Subject: Film slitter, about 30 a year

Hello,

We equip plants that convert plastic film. They keep asking us for a dual-shaft centre-winding slitter: a machine that unwinds a wide roll, cuts it into strips and winds alternate strips on two shafts. We would take about 30 a year and need a build cost near €120,000 each.

The parent rolls come off existing film lines: 1100 to 2100 mm wide, up to 800 mm across and 1300 kg, on paper cores of 76.2 or 152.4 mm bore. They lie on the floor, and one operator must load them without a crane. Part-used rolls under 500 mm may come on a cart. The film's edge can lie up to 60 mm off its line either way, as rolls are loaded by eye; their ends are flat within 15 mm. If the power fails, a full roll must stop within 8 seconds.

The film is 15 to 125 µm thick, is pulled with up to 130 N per metre of width, and must not crease. We need 350 m/min once the finished rolls are 125 mm across, and until the parent roll is down to 250 mm. Strips start at 60 mm wide, set in steps of 15 mm or finer. Finished rolls are up to 400 mm across, 200 kg a shaft, on 76.2 mm cores. They must leave to the right, seen from the parent roll, because the aisle is there. The edge trim goes to the site's blower through hoses of 45 mm bore.

There is room for 4.4 m across the film and 3.5 m along it. Keep it under 1.75 m high, so that the operator reaches everything from the floor, and under 5.5 tonnes without oil. The halls are dry, at 10 to 40 °C, with 400 V three-phase and air at 6 bar. The site fences the machine. The electrics must meet EN 60204-1.

Kind regards

---

## What a 1300 kg roll and a 15 µm film ask for

- Roll weight: 1300 × 9.81 = 12.8 kN, so 6.4 kN on each end of the core.
- Web pull: 130 × 2.1 = 273 N. On a full roll that is 273 × 0.4 = 109 N m to hold back.
- Stop without power: inertia ½ × 1300 × 0.4² = 104 kg m², turning at 14.6 rad/s. Eight seconds need 190 N m.
- Rollers 120 across turn at 350 / (π × 0.12) = 928 rpm, or 15.5 Hz. No axle may resonate there. The 40 mm axles in the side frames and swing arms, 2350 and 2180 long, lie near 33 and 39 Hz if their screwed ends hold rigidly, but near 15 and 17 Hz if these tilt: to be measured, and thickened to 65 if need be.

## Main choices

| Question | Chosen | Loses, and why |
|---|---|---|
| Holding the parent roll | Two arms with chucks that enter the core | A shaft through the core: 74 mm steel, 2.4 m long, weighs 81 kg. One person can't handle it without a crane. |
| Lifting it | Oil at 60 bar | Air at 6 bar: the roll alone needs 14 kN a cylinder on a 230 mm lever, so a bore of 173 mm, and air gives under load. |
| Following the edge | The whole unwind stand shifts sideways | A steering frame needs free film before and after it. Another 0.7 m makes 4.1 m along the film with a full roll in. |
| Cutting | Razors dipping into a grooved shaft | Shear knives need a pair of round knives for every cut. That works against the cost aim, and film this thin doesn't need them. |
| Finished rolls | Shafts held at both ends, with a gate at the right | A free right end sags 20 mm under 200 kg, against at most 3 mm when supported. |
| Base | Two sole plates, four machine mounts and two cabinet feet | One 25 mm bed under everything adds 3.9 × 3.1 × 0.025 × 7850 = 2370 kg and breaks the mass limit. |

## Taking the roll from the floor

The arms are 510 long and pivot 405 above the floor. At 20° down the chucks are at 405 − 510 × sin 20° = 231, so they reach the core of any roll of 462 or more. At 28° up a full roll hangs 244 clear of the floor.

The roll's moment peaks with the arms level, at 12.8 × 0.51 = 6.5 kN m. Two cylinders of 80 bore push 30 kN each. Their lever is never shorter than 207 mm over the swing, so they give at least 12.5 kN m. The rest lifts the arms and the drive. Counterbalance valves hold the load.

Each arm slides on two rails 260 apart. The roll puts 6.4 × 435 / 260 = 10.7 kN on each rail. The core sits inside the arm, so the inner of the rail's two carriages takes 10.7 × 306 / 244 = 13.4 kN. The weight acting across the rail and the chucks' thrust bring this to about 20 kN, against a rating of 49.5 kN. Fully apart, the chucks clear a 2100 roll by 25 a side. Fully together, they hold a 152.4 core 966 long.

The left chuck is driven and has ribs that bite into the paper. The right one sits on a quill with 100 of travel, and an 80 mm air cylinder keeps the core seated with 3 kN. A servo with a 5:1 gear gives 28 × 5 × 0.96 = 134 N m for the 109 needed. Its spring-applied brake gives 60 × 5 = 300 N m at the chuck.

## Keeping thin film flat

The stand rides on four carriages and moves 75 either way. The film then wraps a low idler on load cells, always by the same angle, so their reading follows tension alone.

The idlers are aluminium tubes with a 5 mm wall, about 10 kg each, where steel would weigh 30 kg and drag on the film. Between 10 and 40 °C the longest grows 2260 × 12×10⁻⁶ × 30 = 0.81 mm more than its steel axle. The bearings therefore float on the axles with 1.0 end play.

The pull roller and a crowned rubber nip set the speed. A standard 5.5 kW motor on a 30:40 belt allows about 410 m/min.

## Cutting and winding

Seven hardened rings, each 300 wide, carry grooves every 10 mm. The razor holders are 15 wide and clamp anywhere on a dovetail bar.

Each winding shaft carries 42 friction rings, 50 wide and 75.4 across, so every core slips at its own torque. Alternate strips leave gaps as wide as a strip. With strips of 60, no ring has to drive two cores.

The rings leave 60 mm for the shaft, which I estimate whirls near 1600 rpm. The drives are therefore held to 1150 rpm. The shafts lie 580 apart in height, which leaves 180 between two 400 rolls. The right side frame ends 530 short of the left one, so the rolls pass behind it.

## Making thirty a year

Thirty sets don't repay casting patterns or press tools. The shapes suit plate, tube and bar.

| Pieces | Material | Process and what it asks |
|---|---|---|
| Side frames 60 thick, stand plates 45 | S235 | Flame cut, stress relieved, then milled and bored on one machine; flat plates with holes square to a face or an edge |
| Ties, three main stand beams | S235 | Sawn tube; welded ends faced afterwards, with spigots for location |
| Swing beam, arms | S355 | Cut and welded; seats and bores finished on the weldment |
| Chucks, spindles, winding shafts | 42CrMo4 | Turned; seats of chucks and spindles ground; chucks nitrided |
| Axles, journals, housings | C45 | Turned; long axles between steadies |
| Idler tubes and heads | Aluminium 6061 | Turned; heads shrunk in, tubes hard anodised |
| Grooved rings | 100Cr6 | Turned, hardened, ground; short enough to groove from both ends |
| Cabinets, pedestals, doors | DC01, mostly 2 mm | Laser cut, folded, welded, powder coated |
| Pivot and quill bushes | Bronze | Turned and pressed in |

Motors, drives, cylinders, valves, rails, bearings, belts, razors, friction rings, load cells and switchgear are bought.

## Order of assembly

1. Left side frame, ties and main motor.
2. Pull roller, as the datum for all others, then grooved shaft, idlers, blade bar, nip, lay-on frames and winding shafts.
3. Right side frame, bearings, gates and cabinets. The electrical plate is wired on the bench.
4. Sole plates, then the stand, built aside and lowered on.
5. Oil pack, low idler, lift cylinders, arms and pedestals.
6. Wiring between the sections, tests, hatches.

## Check against the brief

| Target | Verdict |
|---|---|
| Rolls 1100 to 2100 wide | Met: 966 to 2100 |
| 1300 kg, 800 across, no crane | Met: 12.5 kN m against 6.5 for the roll |
| From the floor at 500 | Met: from 462 |
| Edge ±60 | Met: ±75, the 60 plus the 15 of uneven ends; for a 2100 roll the stand is first moved over to it, as the chucks clear it by only 25 a side |
| Stop within 8 s | Met by calculation: 104 × 14.6 / 300 = 5.1 s, if the core holds; grip to be tested |
| 350 m/min, 125 to 250 mm | Met if the servos may exceed their rated 1500 rpm: full speed from a finished roll of 107, with the shaft 10% ahead, down to a parent roll of 186; at 125 and 250 they turn at 1960 and 2230 rpm, to be confirmed with their maker |
| 130 N/m | Met: unwind 134 N m for 109; winding 55 N m for 27 with the film shared equally, and for 53 at worst, with 2040 mm of it on one shaft |
| No creases at 15 µm | To be tested |
| Strips from 60, steps of 15 | Met: steps of 10; five holders fitted, more strips need more |
| Finished rolls 400, 200 kg, 76.2 cores, off to the right | Met: 180 between rolls, at most 3 mm of sag, rings of 75.4, and 2230 − 200 − 1940 = 90 past the right frame |
| Trim hoses of 45 | Met: pipes 45 outside |
| 4.4 × 3.5 × 1.75 m | Met with the doors shut: 3.95 m with the stand fully shifted, 3.40 m with a full roll in, 1.54 m with the upper frame raised. With the stand fully shifted, an open left cabinet door makes it 2070 + 670 + 1775 + 75 = 4590 mm across, and the open right one makes it 1670 + 670 + 2070 = 4410: the buyer must say if that is free, or the doors must be narrower |
| 5.5 t | Met on an estimate of 4.2 t; to be weighed |
| 10 to 40 °C | Met for the rollers, whose end play of 1.0 covers 0.81 of growth; heat in the electrical cabinet to be tested |
| 400 V, 6 bar air | Met: motors are for 400 V, cylinder forces for 6 bar; the fans and the 24 V supply also need a neutral, which the buyer must confirm |
| EN 60204-1 | To be tested |
| €120,000 | Not costed, all parts must be priced before release; served by razors, a standard main motor and no casting tools |

Trade-offs I accept, and points still open:

- Under braking the ribs press on a 76.2 core with about 21 N/mm². This is open: the buyer must tell us what the cores bear, and if it is less, the ribs must be longer.
- Winding must start slowly on bare cores.
- A roll cart must carry the finished rolls before a gate opens. Nothing enforces this yet, so before release each gate's lock must be made to wait for the cart, even for bare cores.
- The nip presses evenly only near 650 N/m, by estimate.
- Most rollers lie open and rely on the fence. Nothing links its gate to the drives yet, and every start button is inside: before release the gate must be made to stay locked until the rollers stand still, and running at speed to start only from outside. With the gate open, the rollers may only crawl while a button is held.
- Changing the main belt means propping the pull roller and drawing one of its bearings.

design.py (build123d, millimetres) builds the pieces and their assembly, and ends with product, the parts list, where each made piece names the folder of its shop programs. Part 1 of 10:

FILE: design.py
"""Dual-shaft centre-winding slitter for film up to 2100 wide, with a shaftless, edge-guided unwind stand."""

import math
from collections import defaultdict
from contextlib import contextmanager
from itertools import cycle

from build123d import *

# x runs across the web from its middle, y along it from the pedestals' fronts. A pair of sizes is (y, z).

# ---------------------------------------------------------------- sizes: common
LEFT, RIGHT = SIDES = (-1, 1)
HAND = {LEFT: "Left", RIGHT: "Right"}
PRESS, SHRINK, RUN = 0.04, 0.09, 0.05  # interference of small and of large seats, and running play, as a rule on the shaft
END_PLAY = 0.5  # at each end of what swings between two frames, and of a roller, whose aluminium tube may so grow by 40 K
SLIDE = 0.02  # under size (g6) of a standing axle, on which the inner rings float
CLEAR = {4: 4.5, 5: 5.5, 6: 6.6, 8: 9, 10: 11, 12: 13.5, 16: 17.5, 20: 22}  # ISO 273
HEAD = {4: 7, 5: 8.5, 6: 10, 8: 13, 10: 16, 12: 18, 16: 24}  # ISO 4762
SOCKET = {4: 3, 5: 4, 6: 5, 8: 6, 10: 8, 12: 10, 16: 14}
PITCH = {4: 0.7, 5: 0.8, 6: 1, 8: 1.25, 10: 1.5, 12: 1.75, 16: 2, 20: 2.5}
NUT = {6: (10, 5.2), 16: (24, 14.8), 20: (30, 18)}  # ISO 4032: across flats, height
KEY = {24: (8, 7, 4), 32: (10, 8, 5), 35: (10, 8, 5), 38: (10, 8, 5), 40: (12, 8, 5), 45: (14, 9, 5.5), 50: (14, 9, 5.5)}  # DIN 6885: wide, high, deep in the shaft
KEY_ROOF = 0.3  # play over a key
BEARING = {6208: (40, 80, 18), 6212: (60, 110, 22)}
G8, G4, G38, G2 = (9.73, 0.907), (13.16, 1.337), (16.66, 1.337), (20.96, 1.814)  # ISO 228 G1/8, G1/4, G3/8, G1/2: diameter, pitch
SHAFT_CLIP = {16: (15.2, 1.1, 1), 40: (37.5, 1.85, 1.75)}  # DIN 471: groove, its width, ring
BORE_CLIP = {80: (83.5, 2.65, 2.5), 100: (103.5, 3.15, 3)}  # DIN 472: groove, its width, ring
N7 = 0.02  # under size of the seat of an outer ring
NIPPLE, GREASE_WAY, GREASE_HOLE, GREASE_GROOVE = (8, 1), 7, 4, (6, 1.5)  # M8x1 of DIN 71412; a groove's width and depth
EYE_BOLT = (20, 36)  # thread and depth for DIN 580
SHEET, TAPPING_D, TAPPING_PILOT = 2, 4.2, 3.3  # ISO 7049
WEB, PARENT_KG, REWIND_KG = 2100, 1450, 255

RAIL_W, RAIL_H, RAIL_PITCH, RAIL_SINK = 34, 29, 80, 12  # rail 35
BLOCK_L, BLOCK_W, BLOCK_TOP, BLOCK_FLANGE, BLOCK_HOLES = 112, 100, 48, 18, (62, 82)  # flange block 35

ROLLER_D, IDLER_SEAT, AXLE_D = 120, 112, 40
HEAD_CLOSURE = 0.01  # allowance in the bearing seat of a head that is shrunk into its tube
ROLLER_FACE, STAND_ROLLER_FACE, ROLLER_HEAD_L = 2160, 2260, 30
AXLE_BELLY = 65

# ---------------------------------------------------------------- sizes: unwind stand
SOLE_X, SOLE_Y, SOLE_T = (1310, 1810), (-370, 950), 25
SOLE_JACK, JACK_L, THIN_NUT_H = (1350, -20), 45, 10  # (x, y); the jack screws lift by up to 10, and the plate is then grouted
FLUSH_JACKS, SOLE_ANCHORS = [(1570, -215), (1770, 250), (1560, 850)], [(1350, 40), (1770, 310), (1350, 910), (1700, 910)]
GROUT_WINDOW, GROUT_WINDOWS_Y = (320, 240), (320, 690)  # the grout is poured through them
GUIDE_RAIL_L, GUIDE_RAIL_X, GUIDE_RAIL_Y, GUIDE_STROKE = 300, 1570, (-285, 520), 75  # the rear rails
GUIDE_BED, RAIL_SEAT_W, SEAT_R = SOLE_T - 2, 38, 8  # each rail lies against one edge of a milled seat
SHOE, SHOE_SCREWS = (110, 106, 22), 44
SHOE_TOP = GUIDE_BED + BLOCK_TOP + SHOE[2]
STAND_IN, STAND_T, STAND_TOP, STAND_BACK = 1535, 45, 1000, 600
STAND_OUT = STAND_IN + STAND_T
STAND_OUTLINE = [(-345, SHOE_TOP), (-225, SHOE_TOP), (-215, 80), (450, 80), (460, SHOE_TOP), (STAND_BACK, SHOE_TOP), (STAND_BACK, STAND_TOP),
                 (-45, STAND_TOP, 10), (-45, 880, 60), (0, 770, 200), (0, 405), (-190, 215, 600), (-345, 115, 10)]
HOSE_SLOTS, HOSE_SLOT_SIZE, HOSE_HOLE = [(260, 620), (470, 700)], (110, 55), 36  # the rear slot
LIFT_HOSE_HOLES = [(393, 675), (346, 852)]  # in the right stand plate
TOP_BEAM, LOW_BEAM, REAR_BEAM, LIGHT_BEAM = (72, 760), (-50, 122), (400, 135), (370, 910)  # the lowered arms stay over 25 from the low beam
BEAM_TILT, BEAM_END_T = -30, 20
SMALL_TUBE, LARGE_TUBE, MOTOR_TUBE = (80, 80, 5), (100, 100, 5), (80, 80, 8)
BEAM_SCREWS = {80: 44, 100: 60}  # square of four M12 in a beam's end
BEAM_SPIGOT, SPIGOT_H = {80: 44, 100: 60}, 4
STAND_EYES = (110, 450)
STAND_BEAMS = [(TOP_BEAM, 100, BEAM_TILT), (LOW_BEAM, 80, 0), (REAR_BEAM, 80, 0)]
LIGHT_BEAM_W, LIGHT_FLANGE, LIGHT_SCREWS = 50, (120, 70, 10), (94, 44)
LIGHT_TUBE = (LIGHT_BEAM_W, LIGHT_BEAM_W, 4)
CHEEK_IN, CHEEK_T, CHEEK_LUG_T = 1180, 20, 16
CHEEK_SCREWS = [(85, 848), (120, 848), (355, 858), (385, 858)]
LEAD_ROLLER, STAND_ROLLER, STAY_BAR, STAY_BAR_D = (-45, 933), (510, 932), (355, 1040), 45
AXLE_SEAT_D, AXLE_SEAT_L, AXLE_SOCKET = 100, 42, 20
AXLE_PROP_X = CHEEK_IN - CHEEK_LUG_T / 2  # the rear lugs carry the stand idler's long axle beside its bearings
ACTUATOR_Y, ACTUATOR_Z, ACTUATOR_X, ACTUATOR_SPAN = 290, 135, -1350, 480
ACTUATOR_POST, ACTUATOR_POST_SCREWS = (40, 100, ACTUATOR_Z - 10 - SOLE_T), 70

PIVOT, ARM_L, ARM_RISE, LIFT_RANGE = (20, 405), 510, 6, (-20, 28)  # degrees of the arms above level; rolls under 460 are set down on a cart
PIVOT_BOSS_R, TRUNNION_D, TRUNNION_SQUARE, PIVOT_BUSH_D = 120, 90, 66, 105
SWING_HALF, SWING_END_T, TRUNNION_SEAT, TRUNNION_BEVEL = 1495, 30, 80, 12
CHORD, CHORD_WALL, CHORD_FACE, RAIL_SPREAD = (120, 80), 10, 27, 130  # the two tubes under the rails
CHORD_SEAT, BRIDGE_SCREWS = 1.5, 32  # the rails and the bridge are let into the tubes
CHORD_AT = CHORD_FACE + CHORD_SEAT - CHORD[0] / 2
SWING_WEB_T, SWING_WEBS, SWING_RIBS, SWING_RIB_W = 8, (-38, -76), (-920, -310, 310, 920), 16
ARM_RAIL_L, ARM_RAIL_X = 1440, 763
BRIDGE_T, BRIDGE_FRONT = 45, 95
SADDLE_BACK, SADDLE_T, SADDLE_H, SADDLE_SPAN = CHORD_FACE + BLOCK_TOP, 25, 366, (-105, 240)
SADDLE_BLOCKS, ROD_BLOCK = (-48, 196), (-105, 40, 60)  # the screws leave 6 for the arm's weld; the rod's block: from, long, high
SADDLE_VENTS = [(x, y) for x in (45, 105) for y in (-60, 60)]  # they vent the welded box, and hold the plate on the mill
ARM_W, ARM_ROOT, ARM_NOSE_R, ARM_SIDE_T, ARM_SKIN_T, ARM_HUB_D = 150, 175, 125, 15, 6, 160
TREAD, TREAD_AT, TREAD_SCREWS = (280, 144, 2), 145, (256, 90)  # on an arm's upper slope, from its root
TREAD_RIB, TREAD_PITCH = (20, 4, 1.5), 32  # a rib's flat top and its height
ARM_X, ARM_TRAVEL = {LEFT: 935, RIGHT: 820}, (510, 1230)  # inner faces from the middle: as they stand, least and most
SHIFT_AXIS, SHIFT_HEAD, SHIFT_SCREWS, SHIFT_BODY, SHIFT_GLAND = (22, 52), 65, 48, 850, 42
SHIFT_PORTS = {"cap": ((-40, 0, 48 - SHIFT_BODY), (-1, 0, 0)), "rod": ((0, 40, -48), (0, 1, 0))}  # seat and the way it looks
BRIDGE_HOSE, BRIDGE_HOSE_HOLE, WEB_SLOT_X, WEB_SLOT = 44, 30, 1050, (130, 44)
CHUCK_L, CHUCK_FLANGE_T, CHUCK_SCREWS, SPINDLE_FLANGE, SPINDLE_GAP = 150, 22, 122, (144, 15), 5
CHUCK_BEARING, CHUCK_BEARINGS, CHUCK_ABUTMENT, CHUCK_THREAD = (55, 100, 31), (9, 85), 88, (55, 2)  # spherical roller bearings 22211 in their wider sealed form, and KM 11
PLIER_WINDOW, PLIER_WINDOWS = (50, 22), 92  # two slots in a spindle's flange, and how far apart
CHUCK_LANDS, CHUCK_LEAD = ((152, CHUCK_FLANGE_T, 44, 60), (75.8, 88, 122, CHUCK_L - 2)), 10  # 0.4 under cores of 152.4 and 76.2: diameter, shoulder, end, end of the lead-in; its angle
CHUCK_RIBS, CHUCK_RIB_H, CHUCK_RIB_ROOT = 6, 2.5, 6  # on each land of the driven chuck
DRIVE_BEARINGS = (CHUCK_BEARINGS[0], 69)  # closer together in the left arm, whose hub also takes the gear motor's flange
GEAR_FLANGE, GEAR_SPIGOT, GEAR_SCREWS, GEAR_SHAFT = (115, 150, 12), (110, 10), 130, (32, 65)  # planetary square 115; its flange: side, corners, thickness
GEAR_RATIO, GEAR_SEAT, GEAR_RECESS, GEAR_INSIDE = 5, 124, 152, 50  # the flange's seat from the arm's inner face; how far the output reaches into the stage
NECK_L, NECK_D, MOTOR_FLANGE_T = 36, 100, 18  # what stands out of the arm of the planetary stage, and its motor plate
QUILL_D, QUILL_L, QUILL_TAIL_D, QUILL_HUB_L, QUILL_COVER_T, QUILL_COVER_SCREWS = 120, 135, 90, 275, 55, 106
QUILL_HUB_TAIL, CYLINDER_80, ROD_THREAD = 122, (72, 45), (20, 1.5)  # ISO 15552 cylinder 80: square of its screws, spigot
QUILL_STROKE, QUILL_GUIDE_Z, QUILL_DOG, QUILL_SLOT_DEPTH = 100, 162, 8.5, 6
QUILL_BUSH_D, TAIL_BUSH_D, TAIL_BUSH_END, WIPER_W, QUILL_VENT = 130, 100, 215, 7, (4, 240)
QUILL_GREASE_R, QUILL_GREASE_Z = 71, (80, 190)
CHAIN_SECTION, CHAIN_ROOM, CHAIN_PITCH, CHAIN_R, CHAIN_RUN, CHAIN_BRACKET, CHAIN_SCREWS = (48, 32), (37, 25), 31, 100, 230, 30, 28
CHAIN_LEAD, CHAIN_TIE = 60, 52  # the left arm stands so far outside the middle of its chain's travel, the right one inside; the ties before a chain's ends
CHAIN_U, CHAIN_X, CHAIN_TRAY, CARRIER_SPAN, CARRIER_T, CARRIER_SCREWS = -125, 110, (-70, 440), (-55, 55), 5, 26  # behind the beam; from an arm's inner face
CHAIN_H, CARRIER_X = 2 * CHAIN_R + CHAIN_SECTION[1], CHAIN_X - CHAIN_BRACKET / 2
HOSE_CLIPS_X, CLIP_ARM, CLIP_BAND, CLIP_RISE, ARM_BUNDLE = (-250, 250), 19, (12, 1), 40, {LEFT: 19, RIGHT: 16}
LEVER_L, LEVER_T, LEVER_X = 230, 50, STAND_OUT + 2
LIFT_SENSORS, SENSOR_THREAD = [(240, 8 - LIFT_RANGE[0]), (240, -8 - LIFT_RANGE[1])], (18, 1)  # radius and angle at which they see the left lever
LIFT_ANCHOR, LIFT_X, LIFT_CLOSED, LIFT_PIN_D, LIFT_EYE_W = (250, 945), 1655, 460, 35, 40
LIFT_STROKE = 190  # at its end a full roll is still clear of the lead roller
LIFT_STUD_SEATS = (50, 40)  # in the stand plate and in the lever
LIFT_PORTS = {"cap": ((78, 57, 0), (0, 1, 0)), "rod": ((337, 57, 0), (0, 1, 0))}
OIL_BAR, FITTING_L, BANJO_H = 60, 45, 14
ELBOW_H = 86  # on the right lift cylinder's tees a swivel elbow looks down, so that its hose hangs in a wide bend
HOSE_FITTINGS = {"nipple": [], "banjo": [(BANJO_H, 0)], "cap tee": [(ELBOW_H, 0), (BANJO_H, -20)], "rod tee": [(BANJO_H, 180), (ELBOW_H, 0)]}  # height and angle of each side ferrule
HOSE_D, MAIN_HOSE_D, RETURN_PIPE_D = 12, 15, 15  # DN6; DN8 where the whole 11.4 l/min flows; steel tube 15 x 1.5
HOSE_BEND = {HOSE_D: 105, MAIN_HOSE_D: 120}  # compact hose SAE 100R17, which allows 50 and 55

TANK_X, TANK_Y, TANK_Z, TANK_T, TANK_LID_T = (1205, STAND_IN), (265, 795), (REAR_BEAM[1] + 40, 430), 3, 10  # it stands on the rear beam
TANK_LUG, TANK_LUG_SCREWS, TANK_LUGS = (110, 40, 8), 70, [((TANK_Y[0] - 20, 270), 90), ((505, TANK_Z[0] - 20), 0)]  # middle and turn
GASKET_T, GASKET_SQUEEZE, BAFFLE_X, BAFFLE_H, OIL_LITRES = 2, 0.4, 1330, 150, 34
PUMP_AT, MANIFOLD_AT, MANIFOLD = (1420, 660), (1425, 410), (70, 60, 260)  # (x, y)
PUMP_SEAT, PUMP_SCREWS, BELL_FLANGE_T, BELL_HOLE = 130.04, 165, 14, 138  # IEC 90 B5, for its spigot of 130
RETURN_FILTER_AT, RETURN_FILTER_HOLE, RETURN_FILTER_SCREWS = (1265, 330), 62, [(0, 44), (0, -44)]
RETURN_HEIGHT, UNLOADER_HEIGHT, SANDWICH_H, OIL_GAUGE_NECK = 128, 172, 40, 100
VALVE_STACKS = {"left arm": ("Pilot check plate", "Throttle plate"), "right arm": ("Pilot check plate", "Throttle plate"), "lift": ("Throttle plate",)}  # from the manifold outward
VALVES, OIL_GAUGE_HEIGHT = {"left arm": 32, "right arm": 82, "lift": 218}, 146  # heights on the manifold
P_GALLERY, T_GALLERY, WORK_PORTS_Y, RELIEF_AT = (-16, -1), (1.25, 15), -17, (-8.5, 238)
GALLERY_D, PASSAGE_D, VALVE_PORT_D, RELIEF_THREAD, RELIEF_CAVITY = 8, 6, 6.5, (19.05, 1.588), ((17, 21), (12.7, 35))  # cavity 08
MANIFOLD_SCREWS, FILLER_AT, PUMP_PORT = [(-27, 22), (27, -22)], (1265, 740), ((42, 0, -150), (1, 0, 0))
TANK_SOCKETS, TANK_SOCKET = {"Sight glass": 208, "Drain plug": 26}, (36, 14)  # heights on the rear wall
NG6 = [(-20.25, 15.5), (20.25, 16.25), (20.25, -16.25), (-20.25, -15.5)]  # ISO 4401 size 03 screws
NG6_PORTS, NG6_PIN, NG6_PIN_D = {"P": (1.25, -10.4), "T": (1.25, 10.4), "A": (-7.55, 0), "B": (9.95, 0)}, (12.75, -16.25), 4

# ---------------------------------------------------------------- sizes: slitting and rewinding section
FRAME_IN, FRAME_T, FRAME_FRONT, FRAME_Z = 1175, 60, 1060, (90, 1340)
FRAME_OUT = FRAME_IN + FRAME_T
FRAME_BACK = {LEFT: 2470, RIGHT: 1940}  # the finished rolls slide off past the right frame
FRAME_BEVEL = (1470, 1185)  # where the slope meets the top and the front
FRAME_FEET, FRAME_FOOT, MOUNT_X = {LEFT: (1260, 2360), RIGHT: (1260, 1760)}, (160, 120, 30), 1115
FRAME_TIES = [(1520, 1290), (1150, 130), (1430, 130), (1880, 140)]  # the low ones
DUCT_TIES, CABLE_HOLE, CABLE_HOLES = FRAME_TIES[1:], 32, {LEFT: (1600, 330), RIGHT: (1130, 700)}  # the ties carry the cables, the nip's air and the rewinds' air
FRAME_EYES = {side: (1620, back - 100) for side, back in FRAME_BACK.items()}
LOAD_CELL_H, LOAD_CELL_W, LOAD_CELL_FOOT, LOAD_CELL_SCREWS, LOAD_CELL_PLAY = 45, 50, (124, 15), 100, 1.5  # axis over the base; end play of the axle in each
LOW_ROLLER, LOAD_CELL_X = (FRAME_FRONT - LOAD_CELL_H, 398), FRAME_IN + FRAME_T / 2  # it measures the tension: the web always wraps it alike
LEAD_WAY, LEAD_WAY_Y = 22, FRAME_FRONT + 30  # two drillings take a cell's lead from its base into the cabinet
SENSOR_BAR, SENSOR_X, SENSOR_AT = (1134, 990), 1130, (1160, 820)
SENSOR_LOOP = (1180, 380)  # a releasable tie holds the spare cable with which the sensor is slid in to the narrowest web
PULL_ROLLER = (1240, 942)
NIP_ROLLER = (PULL_ROLLER[0] + ROLLER_D, PULL_ROLLER[1])
NIP_PIVOT, NIP_CRANK, NIP_OPEN, NIP_COVER = (NIP_ROLLER[0], 810), -15, 8, 10
NIP_BORE, NIP_CROWN = 76, 0.5  # the crown, a side, is what both rollers bend under 650 N a metre
NIP_GUARD, NIP_GUARD_T, NIP_GUARD_GAP, NIP_GUARD_HALF = (-60, 72), 3, 4, ROLLER_FACE / 2 + 4  # from the nip to over both rollers' crests
NIP_CHEEK, NIP_CHEEK_TONGUE, NIP_CHEEK_SCREWS = (-45, 32, 78, 110), 56, (90, 100)  # over the nip: tip, shoulders, bridge, top; the screws' pitch and height
FIXED_IDLERS = {"loop idler": (1365, 700), "parting idler": (1700, 885)}
KNIFE_CENTRES, KNIFE_SLOPE = 300, -7  # pull roller to grooved shaft
PULL_BORE, GROOVED_CORE, RING_W, GROOVE_PITCH, GROOVE = 96, (100, 84), 300, 10, (1.5, 4)
RING_NUT_PITCH, RING_THREAD, SPANNER_PIN = 2, (-ROLLER_FACE / 2, 5 - WEB / 2), 8
JOURNAL_PLUG_L, JOURNAL_STEPS = 60, ((45, 90), (40, 208), (35, 264))  # diameter, end from the roller's face
UCFC_FLANGE, UCFC_SPIGOT, UCFC_SCREWS, UCFC_GRUB_Z, JOURNAL_HOLE = (145, 11), (100, 10), 120, 33, 56  # UCFC 208
BELT_RECESS = (120, 20)  # beside both pulleys: the main belt slips off into them, and comes out through the seat of the pull roller's left bearing
BLADE_BAR, BLADE_BAR_ENDS, BLADE_JOURNAL_D, BLADE_SWING = (1512, 1003), (-1100, 1055), 25, 90  # swung up, the holders' screws face the rear
BAR_STOP_D, BAR_HANDLE_SEAT, BAR_HANDLE_L, BAR_HANDLE_WAY = 8, 12, 95, 75  # the handle points away from the razors
BAR_BLOCK, BAR_BLOCK_T, BAR_BLOCK_SCREWS, BAR_STOP_R, BAR_TRACK_DEPTH = (120, 60), {LEFT: 35, RIGHT: 60}, 90, 22, 8
BAR_LOCK_Z = 46  # fingers have 25 on both sides of the knob, to the side frame and to the handle
BLADES_X, BLADE_T, HOLDER_W, BLADE_SCREW = [-995 + 500 * k for k in range(5)], 0.3, 15, (37, -22.5)  # two strips of 500 for each shaft
BAR_HALF_W, HOLDER_OUTLINE = 18, [(-18, -10.2), (-18, -28, 4), (46, -30, 4), (46, -10.2, 4)]
BAR_RIDERS_X, RIDER_W = (-935, -895, -810), 20
TRIM_NOZZLE, TRIM_TUBE, TRIM_BEND, TRIM_DROP = (40, 2), (45, 2), 90, 570  # the blower stands apart; its hoses go on the pipes' lower ends
TRIM_MOUTH, TRIM_REACH, TRIM_WAYS = (1770, 975), 150, {LEFT: -31, RIGHT: -8}  # from the mouths to the axes that the nozzles slide on
TRIM_X, TRIM_LEG = 1025, 820  # the mouths from the middle, as they stand; they slide from 400 to 1045
TRIM_CLAMP_X, TRIM_CLAMP_T, TRIM_CLAMP_R, TRIM_PLAY = 280, 30, 32, 0.3
TRIM_BRACKET, TRIM_BRACKET_Z, TRIM_SCREWS = (64, 120, 3), 700, [(-20, -45), (-20, 45)]

STATION_DROP = 580  # upper to lower rewind station
LAYON_PIVOT, LAYON_GUIDE, LAYON_ROLLER = (1640, 1140), (228, 270), (405, 340)  # the rollers from the pivot, arms raised
LAYON_ELBOW, LAYON_SWING, LAYON_CRANK = (95, 195), 37, 18
SWING_ARM_X, SWING_ARM_T, CRANK_X, CRANK_T, CRANK_L = 1090, 20, FRAME_OUT + 2, 25, 150
PIVOT_BEARING, PIVOT_BALL = (62, 22), (53, 28)  # spherical plain bearing GE 40: diameter and width of its ring and its ball; the cross shafts tilt by up to 0.2 degrees
AIR_X, AIR_CLOSED, AIR_STROKE, AIR_PIN_D, AIR_EYE_W = 1280, 354, 100, 16, 20  # ISO 15552 cylinder 63 with both eyes
AIR_STUD_SEAT, ARM_KEY_L = 20, 20
REWIND_SHAFT = (2230, 1085)
STATIONS = {"upper": (0, 0, 0), "lower": (STATION_DROP, -30, -12)}  # drop, lay-on arms as they stand, their highest
SLIP_RING_D, SLIP_RING_W, REWIND_SHAFT_D = 75.4, 50, 60  # 0.8 under a 76.2 core
STRIP_W, STRIP_L, STRIP_T, BLADDER_T, STRIP_FLOOR, NIPPLE_IN = 10, 2090, 5, 5, 20.3, 10  # three felts pressed 0.3 into the rings
REWIND_FLANGE_D, REWIND_FLANGE_T, REWIND_HUB_L, REWIND_FLANGE_SCREWS, REWIND_CROSS_SCREWS, REWIND_PILOT_L = 145, 20, 68, 120, 50, 8  # the hub ends 2 beside the lay-on roller
HOUSING_D, HOUSING_L, HOUSING_PLAY, HOUSING_FLANGE, HOUSING_SCREWS = 140, 220, 0.2, (200, 20), 170  # the play is the spindle's, endwise
REWIND_PULLEY_BORE, SPINDLE_AIR_WAY, SHAFT_AIR_WAY, BLADDER_NIPPLE = 50, 8, 10, 6
AIR_STUB, O_RING, O_RING_GROOVE = (20, 13), (16, 2.5), (3.3, 6.7)  # the spindle's stub in the shaft's heel; its groove, from the tip, squeezes the ring by 20%
GATE_AXIS, GATE_DROP, GATE_T, GATE_KNUCKLE, GATE_LOCK = (FRAME_IN + FRAME_T / 2, 1978), 245, 40, 70, 38  # hinge at (x, y)
GATE_BRACKET_T, GATE_EAR_T, GATE_BRACKET_SCREWS, GATE_PIN_D, PLUNGER_THREAD = 16, 22, (-150, -120, 120, 150), 20, (20, 1.5)
PLUNGER_COIL, PLUNGER_STROKE, GATE_SENSOR_AT, GATE_EAR_L = (40, 58), 14, (-12, 70), 84  # a gate's solenoid lock, and the switch that sees it shut; from the hinge
GATE_CABLE_H, GATE_GROMMET_X, GATE_GROMMET_HOLE, GATE_CABLE_PITCH = 37, 1292, 25, 9  # over an ear, into the right cabinet's back
CUP_Z, CUP_HEAD, CUP_BORE, PILOT_PLAY = (-28, 14), (60, -14), 30, 0.2  # from the gate's middle; the head's diameter and end
PILOT_LAND, PILOT_LEAD = (-6, 4), math.tan(math.radians(30))  # as the gate shuts, the cup's funnel lifts a tail that droops by up to 18
GATE_HEEL, GATE_ELBOW, GATE_SHOULDER, GATE_CLAMP_HOLES = 12, 125, 73, [(110, 0), (165, 80), (210, 165)]  # the holes hold the gate on the mill

BELT_PITCH, BELT_W, BELT_LAND, BELT_BACK, PULLEY_W, PULLEY_HUB = 8, 30, 0.69, 1.55, 38, 14  # HTD 8M
MAIN_BELT, KNIFE_BELT, REWIND_BELT = (40, 30, 190), (30, 30, 106), (60, 30, 120)  # teeth: first pulley, second pulley, belt
MAIN_BELT_X, KNIFE_BELT_X, REWIND_BELT_X, REWIND_BELT_WAY = -1150, 1310, -1430, 225
TENSION_ROLLER, ECCENTRIC_D, ECCENTRIC_THROW, TOMMY_HOLE = (40, 85, 30.2), 50, 9, (8, 30)  # track roller LR 5208; the hole and its height
BELT_GUARD, BELT_GUARD_FOOT, BELT_GUARD_SCREWS = (61, 63), (24, 12), [(-250, -76), (250, -76)]  # a half's width and depth; its foot at and between the screws
MOTOR_BED, MOTOR_BED_X, MOTOR_BED_SCREWS, MOTOR_BED_JACKS = (340, 360, 15), -925, (300, 280), (300, 320)
MOTOR_BED_GAP = 7  # over the ties: its jack screws raise the bed by up to 15 to lay the belt on, and the others draw it down taut
MAIN_MOTOR_H, MAIN_MOTOR_FEET, MAIN_MOTOR_X = 132, (216, 140, 89), -1092  # IEC 132S feet
SERVO_SQUARE, SERVO_SCREWS, SERVO_SPIGOT, SERVO_FLANGE_T, SERVO_SHAFT = 180, 200, 114.3, 18, (35, 79)  # servo 180
SERVO_PLUGS, UNWIND_MOTOR_L, REWIND_MOTOR_L = {"encoder": 20, "power": 64}, 200, 183  # the M23 sockets from the body's rear
UNWIND_BRAKE = (168, 55)
SERVO_PLATE, SERVO_POSTS, SERVO_POST_D, SERVO_POST_L, SERVO_POST_STUD = (256, 15), 210, 30, 230, (16, 28)

# ---------------------------------------------------------------- sizes: housings and controls
PEDESTAL_X, PEDESTAL_FLOOR, DESK = {LEFT: 1880, RIGHT: 1775}, 100, ((0, 810), (140, STAND_TOP))
PEDESTAL_DOOR, PEDESTAL_DOOR_AT, PEDESTAL_HINGES = (472, 750), (331, 505), 300
PEDESTAL_LUGS = [(22, 200), (22, 640), (STAND_BACK - 22, 160), (STAND_BACK - 22, 800)]
PIVOT_CAP_R, PIVOT_CAP_W = 98, 90
CABINET_X = {LEFT: 2070, RIGHT: 1670}
CABINET_DOOR, CABINET_DOOR_Z, CABINET_HINGES = (670, 1180), 720, 490
CABINET_LUG_Z, CABINET_FEET = (260, 1140), [(-1950, 1560), (-1950, 2300)]
VENT_L, VENT_W, VENT_GAP, VENT_PITCH, VENT_ROWS, VENT_RISE = {PEDESTAL_DOOR: 150, CABINET_DOOR: 200}, 6, 70, 22, 8, 135
FILTER_T, FILTER_RIM = 10, 15
DOOR_GAP, DOOR_DEPTH, HINGE_D, HINGE_STUD, LATCH_IN = 3, 18, 14, 16, 50
PEDESTAL_SWING, CABINET_SWING = {LEFT: 196, RIGHT: 180}, {LEFT: 196, RIGHT: 170}  # the left doors fold back round a corner; the air cabinet's meets the pedestal
COVER_LUG, COVER_LUG_T, SHELL_LIP = 40, 6, 40
ROOF_FANS, ROOF_FAN, ROOF_FAN_RISE, FAN_GRILLE = [(-1805, 1390), (-1805, 2200)], 215, 14, 200
ROOF_FAN_HOLE, ROOF_FAN_DEPTH, ROOF_FAN_SCREWS, GRILLE_SLOT = 180, 55, 176, 6
HATCH, HATCH_AT, HATCH_LAP = (380, 720), (-1490, 580), 24  # in the left cabinet's back, for the rewind drives behind the mounting plate
FRONT_HATCH, FRONT_HATCH_AT = (420, 580), (-1490, 570)  # in its front, behind the pedestal, for the flange bearings, the air cylinders and the nip valve
RATING_PLATE, RATING_PLATE_AT, RATING_RIVETS, RIVET_HOLE = (180, 90, 1), (-1935, 1283), (168, 78), 3.3  # places on a front or back are (x, z)
BUTTON_HOLE = 22.5  # 22 mm devices
FRONT_BUTTONS = [("Green button", -1490, 1094), ("Red button", -1410, 1094), ("Emergency stop", -1330, 1094)]
NIP_VALVE_AT, AIR_GAUGE_AT = (-1425, 960), (-1292, 906)
SCREEN_AT, SCREEN, SCREEN_CUT = (-1560, 1170), (274, 216), (260, 202)
BACK_BUTTONS = [("Selector", -1680, 990), ("Green button", -1600, 990), ("Red button", -1520, 990), ("Emergency stop", -1440, 990),
                ("Main switch", -1930, 1170)]
DESK_BUTTONS = [("Green button", -1820, 60), ("Red button", -1760, 60), ("Emergency stop", -1700, 60), ("Selector", -1640, 60)]  # x, up the slope
JUNCTION_AT, JUNCTION, JUNCTION_SCREWS = (490, 430), (100, 160, 120), 184  # in each pedestal
PENDANT, PENDANT_AT, CORD_BUSH_AT, CORD_BUSH_HOLE = (300, 76, 50), (1675, 830), (1605, 745), 25  # for loading rolls; it is parked on the right pedestal's back, where no door reaches its cord
CONTROLLER_AT, CONTROLLER, CONTROLLER_CUT = (-1732, 162), (170, 116), (156, 102)
DEVICE_BLOCK, MAIN_SWITCH_BLOCK, DEVICE_DEPTH, PANEL_CASE_DEPTH, CONTACT_PITCH = (30, 40), (60, 75), 52, 40, 7  # behind the sheet
SEAL_W, SEAL_T, SEAL_SQUEEZE, SEAL_WALL, SEAL_GRIP = 6, 5, 1.5, 1.5, 6  # clipped on a door's edge; the rebate squeezes its bead by 30%
REBATE_DEPTH, REBATE_T, REBATE_W, DOOR_POST_FOLD = DOOR_DEPTH + SEAL_T - SEAL_SQUEEZE, 3, 30, 18  # the width from the middle of the gap
DOOR_SENSOR_AT, DOOR_SENSOR_THREAD, DOOR_SENSOR_GAP = (15, -200), (12, 1), 2.5  # from the middle of the gap beside the latch

# ---------------------------------------------------------------- sizes: switchgear, air set and lines
BOARD_X, BOARD_Y, BOARD_Z, BOARD_T, BOARD_FOLD, BOARD_LUG_Z = 1785, (1125, 2405), (140, 1100), 3, 25, (170, 850)  # the mounting plate; behind it a rewind motor draws its shaft out
DUCT, DUCT_Y, DUCT_Z, DUCT_PITCH, DUCT_WALL, DUCT_BARB = (1040, 60, 80), 1735, (680, 420), 20, 2, 0.5
DIN_RAIL, DIN_Y, DIN_Z, BOARD_SCREW_PITCH = (1160, 35, 7.5), 1755, (550, 300), 470  # IEC 60715 top-hat rail
CONVERTER_SIZE, CONVERTER_Z, CONVERTER_EAR = {"Servo drive": (135, 290, 230), "Inverter": (150, 262, 232)}, 930, 15
CONVERTERS = {"lower rewind": ("Servo drive", 2180), "upper rewind": ("Servo drive", 1960), "pull": ("Inverter", 1560), "unwind": ("Servo drive", 1320)}
CONVERTER_PITCH, CONVERTER_TERMINALS = 7.62, {"line": (4, -1, 0, 95), "power": (6, 1, -28, 110), "link in": (2, 1, -40, 205), "link out": (2, 1, 40, 205)}  # poles, under or on top, across, depth
CONVERTER_SOCKETS = {"encoder": ("D-sub 15", 1, 32, 110), "panel": ("RJ45", 1, -45, 160), "bus in": ("RJ45", -1, 35, 200), "bus out": ("RJ45", -1, -35, 200),
                     "stop in": ("pluggable 3.81 4", -1, 35, 150), "stop out": ("pluggable 3.81 4", -1, -35, 150)}
MODULE_SIZE = {"Main breaker": (54, 86, 75, 3), "Drive breaker": (54, 86, 75, 3), "Pump breaker": (54, 86, 75, 3), "Control breaker": (36, 86, 75, 2),
               "Pump contactor": (45, 78, 95, 5), "Power supply": (125, 125, 150, 12), "Logic controller": (260, 100, 75, 50),
               "Tension amplifier": (45, 70, 75, 10), "Safety relay": (112, 100, 115, 30), "Terminal row": (672, 50, 47, 160),
               "Power terminals": (62, 50, 47, 10), "Earth bar": (120, 50, 47, 10), "Mains terminals": (60, 56, 55, 5)}  # wide, high, deep, poles on each side
SWITCHGEAR = [("main", "Main breaker", 8), *((name, "Drive breaker", 0.2) for name in CONVERTERS), ("pump", "Pump breaker", 0.2), ("control", "Control breaker", 0.2),
              ("contactor", "Pump contactor", 5), ("supply", "Power supply", 40), ("logic", "Logic controller", 60),
              ("safety", "Safety relay", 40)]  # along the upper rail from its rear end, each with the gap before it
TERMINAL_BLOCKS = [("mains", "Mains terminals", 8), ("earth", "Earth bar", 10), ("power", "Power terminals", 80), ("row", "Terminal row", 86), ("tension", "Tension amplifier", 8)]  # along the lower rail
WIRE_UNDER, COMB, COMB_PIN = 8, (14, 15), (4, 1.5, 10)  # a wire's entry under the shoulder with its screw; the comb busbar's section and pins
EARTH_SCREWS, EARTH_LUG_X, EARTH_WASHER = {"frame": (2300, 160), "stand": (555, 260), "cabinet": (FRAME_BACK[LEFT] - 22, 330)}, 1840, (14, 1.5)  # on the left plates and a welded lug
ENTRY_HOLE, PEDESTAL_ENTRY = 60, (-1680, 150)  # plugs pass it before its split grommet goes in
ENTRIES = {"Cable entry": (LEFT, (PEDESTAL_ENTRY[0], 170)), "Servo entry": (LEFT, (-1500, 190)), "Tube entry": (RIGHT, (1480, 170))}  # in the cabinets' fronts
MAINS_GLAND_AT, MAINS_GLAND, AIR_INLET_AT = (-1818, 125), (32, 1.5), (1560, 200)  # in the left and the right cabinet's back
AIR_SET_AT, AIR_SET_SCREWS, ISLAND_AT, ISLAND, ISLAND_SCREWS = (1280, 560), 60, (1300, 320), (230, 130, 30), 210  # on the right side frame
AIR_FITTING_L, AIR_FITTING_H, UNION_EAR, UNION_STRAP_T = 30, 16, 32, 5
BRUSH_AT, BRUSH_WAY, BRUSH_BAR = (1500, 765), 166, 25  # at the web that rises to the blades

# ---------------------------------------------------------------- sizes: cables and what holds them
MAINS, PENDANT_CABLE = ("5x10 cable", 18.4), ("14x0.34 flex PUR spiral cable", 8.6)  # kind, diameter
MULTICORES = {LEFT: ("19x0.75 flex PUR cable", 12.5), RIGHT: ("32x0.5 flex PUR cable", 13.7)}
BUTTON_CABLE, PANEL_CABLE, STOP_CABLE, CELL_CABLE = ("5x0.34 PUR cable", 5.6), ("2x0.75 cable", 5.6), ("4x0.75 screened cable", 6.9), ("4x0.14 screened cable", 4)
BRAKE_MOTOR_CABLE, MOTOR_CABLE, PUMP_CABLE = ("6x2.5 screened robot cable", 12), ("4x2.5 screened cable", 10.1), ("4x1.5 screened flex PUR cable", 8.8)
MOVING_ENCODER_CABLE, ENCODER_CABLE, ACTUATOR_CABLE = ("8x0.25 screened twisted-pair robot cable", 6.8), ("8x0.25 screened twisted-pair cable", 6.8), ("5x1 flex PUR cable", 7.6)
SENSOR_CABLE, MOVING_SENSOR_CABLE, SCREENED_CABLE, SWITCH_CABLE = ("4x0.34 PUR cable", 5.2), ("4x0.34 robot cable", 5.2), ("4x0.25 screened cable", 5.3), ("3x0.14 PUR cable", 3.2)
COIL_CABLE, SUPPLY_CABLE, FAN_CABLE, LOCK_CABLE, ISLAND_CABLE = ("2x0.75 PUR cable", 5), ("2x1.5 cable", 7), ("3x0.75 cable", 5.7), ("6x0.34 PUR cable", 6.2), ("12x0.25 screened cable", 7.8)
BUS_CABLE, AIR_TUBE, QUILL_TUBE, MAIN_TUBE = ("Cat6 screened patch cable", 6), ("PU hose 8x5.5", 8), ("black PU hose 8x5.5", 8), ("PU hose 12x9", 12)
WIRES = {0.5: ("flex", 2.1), 1.5: ("600 V", 3.2), 4: ("600 V", 4.2), 6: ("600 V", 4.8), 10: ("600 V flex", 5.7)}  # single cores by their mm2
CONDUIT_D = {23: 30.9, 36: 47.8}  # corrugated conduit by its bore
PLUG_L = {"M8": 30, "M12 power": 46, "M12": 40, "M17": 52, "M23": 64, "D-sub": 34, "RJ45": 22, "pluggable": 10, "ferrule": 5, "ring": 11}  # out of the socket
SOCKET_MOUTH = {"D-sub 15": (25, 8, 6), "RJ45": (12, 7, 13), "pluggable 3.81 4": (16, 8, 6), "pluggable 5.08 2": (11, 8, 8), "pluggable 5.08 5": (26, 8, 8)}  # wide, high, deep
SCREEN_SOCKETS = {"screen": ("pluggable 5.08 2", (100, -70)), "screen link": ("RJ45", (90, 60))}  # on their backs
CONTROLLER_SOCKETS = {"guide supply": ("pluggable 5.08 2", (-58, 0)), "guide signals": ("pluggable 3.81 4", (-33, 0)), "guide actuator": ("pluggable 5.08 5", (2, 0))}
STAND_HOLES = {LEFT: (380, 560), RIGHT: (325, 135)}  # for the actuator's and the quill's cable
BEAM_LANES = {"cap": (-9.5, -6.2, 12), "rod": (-9.5, 6.2, 12), "trunk": (5.5, 0, 23.5)}  # y, z and bore in the grommets at the rear beam's ends
WALL_GROMMETS = {"Cable entry": (ENTRY_HOLE, CONDUIT_D[36]), "Servo entry": (ENTRY_HOLE, CONDUIT_D[23]), "Tube entry": (ENTRY_HOLE, CONDUIT_D[23]), "Cord bush": (CORD_BUSH_HOLE, PENDANT_CABLE[1])}  # hole, bore
PLATE_GROMMETS = {"Motor grommet": (CABLE_HOLE, MOTOR_CABLE[1] + ENCODER_CABLE[1]), "Sensor grommet": (CABLE_HOLE, SCREENED_CABLE[1]), "Actuator grommet": (CABLE_HOLE, ACTUATOR_CABLE[1]),
                  "Lead grommet": (LEAD_WAY, 16), "Small tie grommet": (HOSE_HOLE, 19.4), "Large tie grommet": (HOSE_HOLE, 23.5)}
GROMMET_L, TIE_GROMMETS = 12, {"front tie": "Small tie grommet", "middle tie": "Small tie grommet", "rear tie": "Large tie grommet"}
TIE_SADDLE, TIE_TUNNEL, WELD_PAD, TIE_THREAD, TIE_SLOT, TIE_BRIDGE_W = (24, 10, 7), (10, 1.5, 4.5), (32, 20), 10, (10, 4), 8
TIE_STRIP, STRIP_SLOT, STRIP_PITCH, TIE_POST_L, TIE_POST_NUT = (24, 5), (14, 6), 12, 140, (13, 10)  # slotted strip of the tie bars and posts
TIE_BAR_FOOT, TIE_BAR_PLAIN, TIE_BARS = 40, 100, {"low": (-1806.5, 200), "high": (-1805, 1180)}  # (x, z): upright under the terminals, flat over the drives
# Where ties stand on a plate: (y, z) and the way that the bundle runs, in degrees from y
FRAME_MOUNTS = {LEFT: {"buttons high": (1110, 940, 90), "buttons low": (1110, 620, 90), "front low": (1110, 300, 90), "cell": (1145, 315, 90), "nip switch": (1550, 330, 90), "nip pair": (1445, 290, 90),
                       "valve low": (1300, 300, 90), "valve middle": (1300, 550, 90), "valve high": (1290, 730, 90), "unions": (2200, 112, 0)},
                RIGHT: {"edge": (1110, 560, 90), "front low": (1076, 320, 90), "cell": (1114, 300, 90), "nip pair": (1445, 290, 90)}}
STAND_MOUNTS = {(LEFT, "inner"): {"low sensor": (300, 310, 45), "high sensor": (340, 490, 0), "sensors": (470, 570, 90)},
                (LEFT, "outer"): {"actuator": (400, 760, 90)},
                (RIGHT, "inner"): {"low coils": (215, 610, 90), "high coils": (340, 770, 0), "pump": (570, 675, 0)},
                (RIGHT, "outer"): {"pump high": (420, 510, 90), "pump low": (420, 340, 90), "quill": (385, 215, 30)}}
BOARD_TIES = {"unwind low": (1410, 475, 90), "unwind high": (1410, 750, 90), "pull low": (1600, 475, 90), "pull high": (1600, 750, 90), "lower rewind high": (2275, 750, 90),
              "feed high": (2310, 1000, 90), "feed low": (2310, 800, 90), "riser": (2365, 550, 90)}
FRAME_POSTS = {LEFT: {"high": (1690, 690, 90), "low": (1690, 270, 90), "union high": (2400, 800, 90), "union low": (2400, 300, 90), "valve": (1200, 840, 135)},
               RIGHT: {"high": (1690, 690, 90), "low": (1690, 270, 90), "island": (1560, 190, 0), "inlet": (1390, 470, 90)}}
POST_REACH, STAND_POST = FRAME_OUT + TIE_POST_L - 20, (515, 675)  # the tubes pass outside the cranks and cylinders; over each junction box
# Bridges welded into the housings: (x, y) on a floor or roof, (x, z) on a front or back, and the way from x
WALL_TIES = {"Left cabinet": {"floor": {"front lane 1": (-1400, 1100, 0), "front lane 2": (-1720, 1100, 0), "tie lane 1": (-1400, 1150, 0), "tie lane 2": (-1710, 1225, 90),
                                        "tie lane 3": (-1710, 1312, 90), "tie lane 4": (-1697, 1382, 90), "trunk 1": (-1655, 1400, 90), "trunk 2": (-1655, 1560, 90), "trunk 3": (-1655, 1860, 90),
                                        "unwind floor": (-1500, 1300, 90), "pull floor": (-1520, 1600, 0), "nip switch floor": (-1450, 1690, 0), "earth floor": (-1520, 2230, 0),
                                        "fans floor": (-1725, 2290, 90), "back lane 1": (-1700, 2340, 90), "back lane 2": (-1700, 1930, 90), "doors floor": (-1930, 1775, 0),
                                        "cabinet earth floor": (-1870, 2330, 90)},
                              "roof": {"fans roof 1": (-1670, 1500, 90), "fans roof 2": (-1670, 1900, 90), "fans roof 3": (-1670, 2310, 90)},
                              "front": {"front buttons": (-1370, 1040, 0)},
                              "back": {"feed 1": (-2000, 520, 90), "feed 2": (-2000, 850, 90), "feed 3": (-2000, 1180, 90), "fans wall 1": (-1725, 1150, 90), "fans wall 2": (-1725, 750, 90),
                                       "fans wall 3": (-1725, 380, 90), "back buttons 1": (-1560, 940, 0), "back buttons 2": (-1700, 810, 90), "back buttons 3": (-1700, 420, 90)}},
             "Right cabinet": {"floor": {"gates floor 1": (1430, 1720, 90), "gates floor 2": (1430, 1300, 90), "inlet floor": (1500, 1560, 90)},
                               "back": {"gates wall 1": (1430, 820, 90), "gates wall 2": (1430, 540, 90), "gates wall 3": (1430, 250, 90), "air door wall": (1600, 400, 90)}},
             "Left pedestal": {"floor": {"desk door 1": (-1790, 200, 90), "desk door 2": (-1790, 450, 90)},
                               "roof": {"desk 1": (-1775, 290, 90), "desk 2": (-1775, 420, 90), "actuator roof": (-1730, 300, 90)}},
             "Right pedestal": {"back": {"pendant wall": (1715, 620, 90)}}}
CELL_PLUG_DROP = 55  # from the tie on a load cell's lead to its plug's face
DOOR_POST_TIES = {"door post": 400, "door sill": 220}  # their heights
BEAM_TIES = {"servo beam 1": (-950, 90), "servo beam 2": (-1250, 90), "quill beam": (950, 90), "tubes beam": (1160, 0),
             "quill cable 1": (1120, 180), "quill cable 2": (1420, 180)}  # on the rear beam: x, and the way that its face looks
ARM_TIES = {LEFT: {"arm high": (230, 130, 155)}, RIGHT: {"arm high": (230, 130, 150), "arm low": (320, -10, 115)}}  # on an arm's outer side, from the swing beam's axis


# ---------------------------------------------------------------- geometry
def polar(r, angle, about=(0, 0)):
    return about[0] + r * math.cos(math.radians(angle)), about[1] + r * math.sin(math.radians(angle))


def heading(start, end):
    return math.degrees(math.atan2(end[1] - start[1], end[0] - start[0]))


def circle_of(d, count, start=0, about=(0, 0)):
    return [polar(d / 2, start + 360 * k / count, about) for k in range(count)]


def corners(w, h=None, about=(0, 0), turn=0):
    h = w if h is None else h
    return [polar(v * h / 2, turn + 90, polar(u * w / 2, turn, about)) for u in (-1, 1) for v in (-1, 1)]


def row(pitch, count):
    return [pitch * (k - (count - 1) / 2) for k in range(count)]


def middle(span):
    return (span[0] + span[1]) / 2


def length(span):
    return span[1] - span[0]


def lowered(point, drop):
    return point[0], point[1] - drop

def belt_runs(wheels):
    """Clockwise round pitch circles (x, y, r); a roller on the belt's back has r < 0.
    From each wheel: the way that the back of its run looks, the run's length, and the length that lies on the next wheel."""
    pairs = list(zip(wheels, wheels[1:] + wheels[:1]))
    backs = [heading(a, b) + math.degrees(math.acos((a[2] - b[2]) / math.dist(a[:2], b[:2]))) for a, b in pairs]
    return [(back, math.dist(polar(a[2], back, a), polar(b[2], back, b)), math.radians(back - after) * b[2] % (2 * math.pi * abs(b[2])))
            for (a, b), back, after in zip(pairs, backs, backs[1:] + backs[:1])]


def belt_wheels(belt):
    """The wheels of a taut belt: its motor is moved away until it is, or on the knife belt a roller pressed into the slack run."""
    r1, r2 = (n * BELT_PITCH / (2 * math.pi) for n in belt[:2])
    roller, moved = TENSION_ROLLER[1] / 2 + BELT_BACK, r1
    for _ in range(100):
        fixed_centres = [(KNIFE_CENTRES / 2, r1 + roller - moved, -roller), (KNIFE_CENTRES, 0, r2)]
        wheels = [(0, 0, r1), *(fixed_centres if belt == KNIFE_BELT else [(moved, 0, r2)])]
        moved += (belt[2] * BELT_PITCH - sum(run + wrap for _, run, wrap in belt_runs(wheels))) / 2
    return wheels


def air_anchor(pivot, crank, span):
    """The fixed pin of a cylinder that stands plumb under its crank."""
    return lowered(polar(CRANK_L, crank, pivot), span)


MAIN_CENTRES, REWIND_CENTRES = (belt_wheels(belt)[1][0] for belt in (MAIN_BELT, REWIND_BELT))
GROOVED_SHAFT = polar(KNIFE_CENTRES, KNIFE_SLOPE, PULL_ROLLER)
TENSION_AT = polar(belt_wheels(KNIFE_BELT)[1][1], KNIFE_SLOPE + 90, polar(KNIFE_CENTRES / 2, KNIFE_SLOPE, PULL_ROLLER))
MOTOR_BED_Z = FRAME_TIES[1][1] + MOTOR_TUBE[1] / 2 + MOTOR_BED_GAP
MAIN_MOTOR_Z = MOTOR_BED_Z + MOTOR_BED[2] + MAIN_MOTOR_H
MAIN_MOTOR = (PULL_ROLLER[0] + math.sqrt(MAIN_CENTRES ** 2 - (PULL_ROLLER[1] - MAIN_MOTOR_Z) ** 2), MAIN_MOTOR_Z)
MAIN_BELT_WAY = heading(PULL_ROLLER, MAIN_MOTOR)
MAIN_BELT_MIDDLE = polar(MAIN_CENTRES / 2, MAIN_BELT_WAY, PULL_ROLLER)
MOTOR_BED_AT = (MOTOR_BED_X, (FRAME_TIES[1][0] + FRAME_TIES[2][0]) / 2)
MAIN_MOTOR_SCREWS = corners(MAIN_MOTOR_FEET[1], MAIN_MOTOR_FEET[0], (MAIN_MOTOR_X + MAIN_MOTOR_FEET[2] + MAIN_MOTOR_FEET[1] / 2, MAIN_MOTOR[0]))
AIR_ANCHORS = {"nip": air_anchor(NIP_PIVOT, NIP_CRANK - NIP_OPEN, AIR_CLOSED + 1),
               **{f"{name} lay-on": air_anchor(lowered(LAYON_PIVOT, drop), LAYON_CRANK + top, AIR_CLOSED + AIR_STROKE - 1) for name, (drop, _, top) in STATIONS.items()}}
REWIND_MOTOR = polar(REWIND_CENTRES, REWIND_BELT_WAY, REWIND_SHAFT)
REWIND_NOSE_X = -FRAME_IN + SPINDLE_GAP + REWIND_FLANGE_T
NIP_LINE = (PULL_ROLLER[0] + ROLLER_D / 2, PULL_ROLLER[1])
NIP_CHEEK_HOLES = [(NIP_LINE[0] + middle(NIP_GUARD) + y, NIP_LINE[1] + NIP_CHEEK_SCREWS[1]) for y in row(NIP_CHEEK_SCREWS[0], 2)]
TRIM_AXES = {side: polar(TRIM_REACH, way, TRIM_MOUTH) for side, way in TRIM_WAYS.items()}
TRIM_BRACKETS = {side: (TRIM_AXES[-side][0] - 20, TRIM_BRACKET_Z) for side in SIDES}
TRIM_HOLES = {side: [(at[0] + y, at[1] + z) for y, z in TRIM_SCREWS] for side, at in TRIM_BRACKETS.items()}
GATE_MIDDLE = REWIND_SHAFT[1] - STATION_DROP / 2
GATE_REACH, GATE_OFFSET = REWIND_SHAFT[0] - GATE_AXIS[1], STATION_DROP / 2 - GATE_DROP
GATE_EAR_TOP = GATE_OFFSET + GATE_KNUCKLE / 2 + GATE_EAR_T
GATE_GROMMETS = {name: (GATE_GROMMET_X, GATE_MIDDLE + up * (GATE_EAR_TOP + GATE_CABLE_H)) for name, up in zip(STATIONS, (1, -1))}

# ---------------------------------------------------------------- sketches and features
UP, DOWN = (Align.CENTER, Align.CENTER, Align.MIN), (Align.CENTER, Align.CENTER, Align.MAX)


def outline(points):
    """A closed sketch through (x, y) or (x, y, corner radius)."""
    marks = []
    for before, here, after in zip(points[-1:] + points[:-1], points, points[1:] + points[:1]):
        at = Vector(*here[:2])
        if len(here) == 2:
            marks.append([at])
            continue
        a, b = (Vector(*before[:2]) - at).normalized(), (Vector(*after[:2]) - at).normalized()
        half = math.acos(a.dot(b)) / 2
        leg = here[2] / math.tan(half)
        marks.append([at + a * leg, at + (a + b).normalized() * (here[2] / math.sin(half) - here[2]), at + b * leg])
    with BuildSketch() as sketch:
        with BuildLine():
            for mark, following in zip(marks, marks[1:] + marks[:1]):
                if len(mark) == 3:
                    ThreePointArc(*mark)
                if (mark[-1] - following[0]).length > 1e-6:
                    Line(mark[-1], following[0])
        make_face()
    return sketch.sketch


def folded(points, t=SHEET):
    """Section of a sheet that lies to the right of the points; inner bend radius t."""
    ways = [(Vector(*b) - Vector(*a)).normalized() for a, b in zip(points, points[1:])]
    normals = [Vector(w.Y, -w.X) for w in ways]
    shifts = [normals[0], *((a + b) / (1 + a.dot(b)) for a, b in zip(normals, normals[1:])), normals[-1]]
    beside = [(p[0] + s.X * t, p[1] + s.Y * t) for p, s in zip(points, shifts)]
    radii = [2 * t if a.cross(b).Z < 0 else t for a, b in zip(ways, ways[1:])]
    return outline([points[0], *((*p, r) for p, r in zip(points[1:], radii)), points[-1],
                    beside[-1], *((*p, 3 * t - r) for p, r in zip(beside[-2::-1], radii[::-1])), beside[0]])


def lever_shape(*eyes):
    """Circles (x, y, r) joined in turn by their tangents."""
    with BuildSketch() as sketch:
        for a, b in zip(eyes, eyes[1:]):
            way, spread = heading(a, b), math.degrees(math.acos((a[2] - b[2]) / math.dist(a[:2], b[:2])))
            add(outline([polar(a[2], way - spread, a), polar(b[2], way - spread, b), polar(b[2], way + spread, b), polar(a[2], way + spread, a)]))
        for x, y, r in eyes:
            with Locations((x, y)):
                Circle(r)
    return sketch.sketch


def half_section(points):
    """(r, z) points, to revolve about z."""
    return Plane.XZ * outline(points)


def stepped(start, *steps, bore=0, edge=1):
    """Half section of a turned piece from z = start: each step is (diameter, end), both ends chamfered."""
    points, z = [], start
    for d, end in steps:
        points += [(d / 2, z), (d / 2, end)]
        z = end
    if edge:
        points = [(points[0][0] - edge, start), (points[0][0], start + edge), *points[1:-1], (points[-1][0], z - edge), (points[-1][0] - edge, z)]
    return half_section([(bore / 2, start), *points, (bore / 2, z)])


def turned(start, outside, inside=(), edge=1):
    """Half section from z = start. Each step of the outside and of the bore is (diameter, end); every free corner has a lead-in."""
    def side(steps):
        return [Vector(d / 2, z) for (d, end), begin in zip(steps, [start, *(end for _, end in steps)]) for z in (begin, end)]

    ring, points = side(outside) + side(inside or [(0, outside[-1][1])])[::-1], []
    for before, here, after in zip(ring[-1:] + ring, ring, ring[1:] + ring[:1]):
        a, b = here - before, after - here
        room = min(a.length, b.length)
        cut = edge if room > 3.9 * edge else edge / 2 if room > 1.9 * edge else 0
        points += [here - a.normalized() * cut, here + b.normalized() * cut] if cut and here.X and a.cross(b).Z > 0 else [here]
    return half_section([(point.X, point.Y) for point in points])


def block(x, y, z, mode=Mode.ADD):
    with Locations((middle(x), middle(y), middle(z))):
        Box(abs(length(x)), abs(length(y)), abs(length(z)), mode=mode)


def boss(d, z, points=((0, 0),), mode=Mode.ADD):
    with Locations(*[(x, y, middle(z)) for x, y in points]):
        Cylinder(d / 2, abs(length(z)), mode=mode)


def drill(d, z, points=((0, 0),)):
    boss(d, z, points, Mode.SUBTRACT)


def counterbore(size, z, points=((0, 0),)):
    """Holes for cap screws whose heads lie 1 under the face at z[0]."""
    drill(CLEAR[size], z, points)
    drill(HEAD[size] + 2, (z[0], z[0] + math.copysign(size + 1, length(z))), points)


def cross_drill(d, depth, way, points, mode=Mode.SUBTRACT):
    with Locations(*[Location(Plane(origin=p, z_dir=way)) for p in points]):
        Cylinder(d / 2, depth, align=UP, mode=mode)


def port(size, seat, way, passage=0):
    """An ISO 228 port on a seat that looks along way, and a passage to that depth."""
    cross_drill(size[0], 10 if size == G8 else 13.5, -Vector(way), [seat])
    if passage:
        cross_drill(PASSAGE_D, passage, -Vector(way), [seat])


def groove(diameters, z):
    (inner, outer), (low, high) = sorted(diameters), sorted(z)
    revolve(half_section([(inner / 2, low), (outer / 2, low), (outer / 2, high), (inner / 2, high)]), Axis.Z, mode=Mode.SUBTRACT)


def clip_groove(z, end=1, d=AXLE_D):
    groove((SHAFT_CLIP[d][0], d), (z, z + end * SHAFT_CLIP[d][1]))


def bore_clip_groove(bore, z, end, points=((0, 0),)):
    drill(BORE_CLIP[bore][0], (z, z + end * BORE_CLIP[bore][1]), points)


def grease_way(seat, way, depth):
    """A nipple's thread on a seat that looks along way, and the drilling behind it."""
    cross_drill(NIPPLE[0], 8, -Vector(way), [seat])
    cross_drill(GREASE_WAY, depth, -Vector(way), [seat])
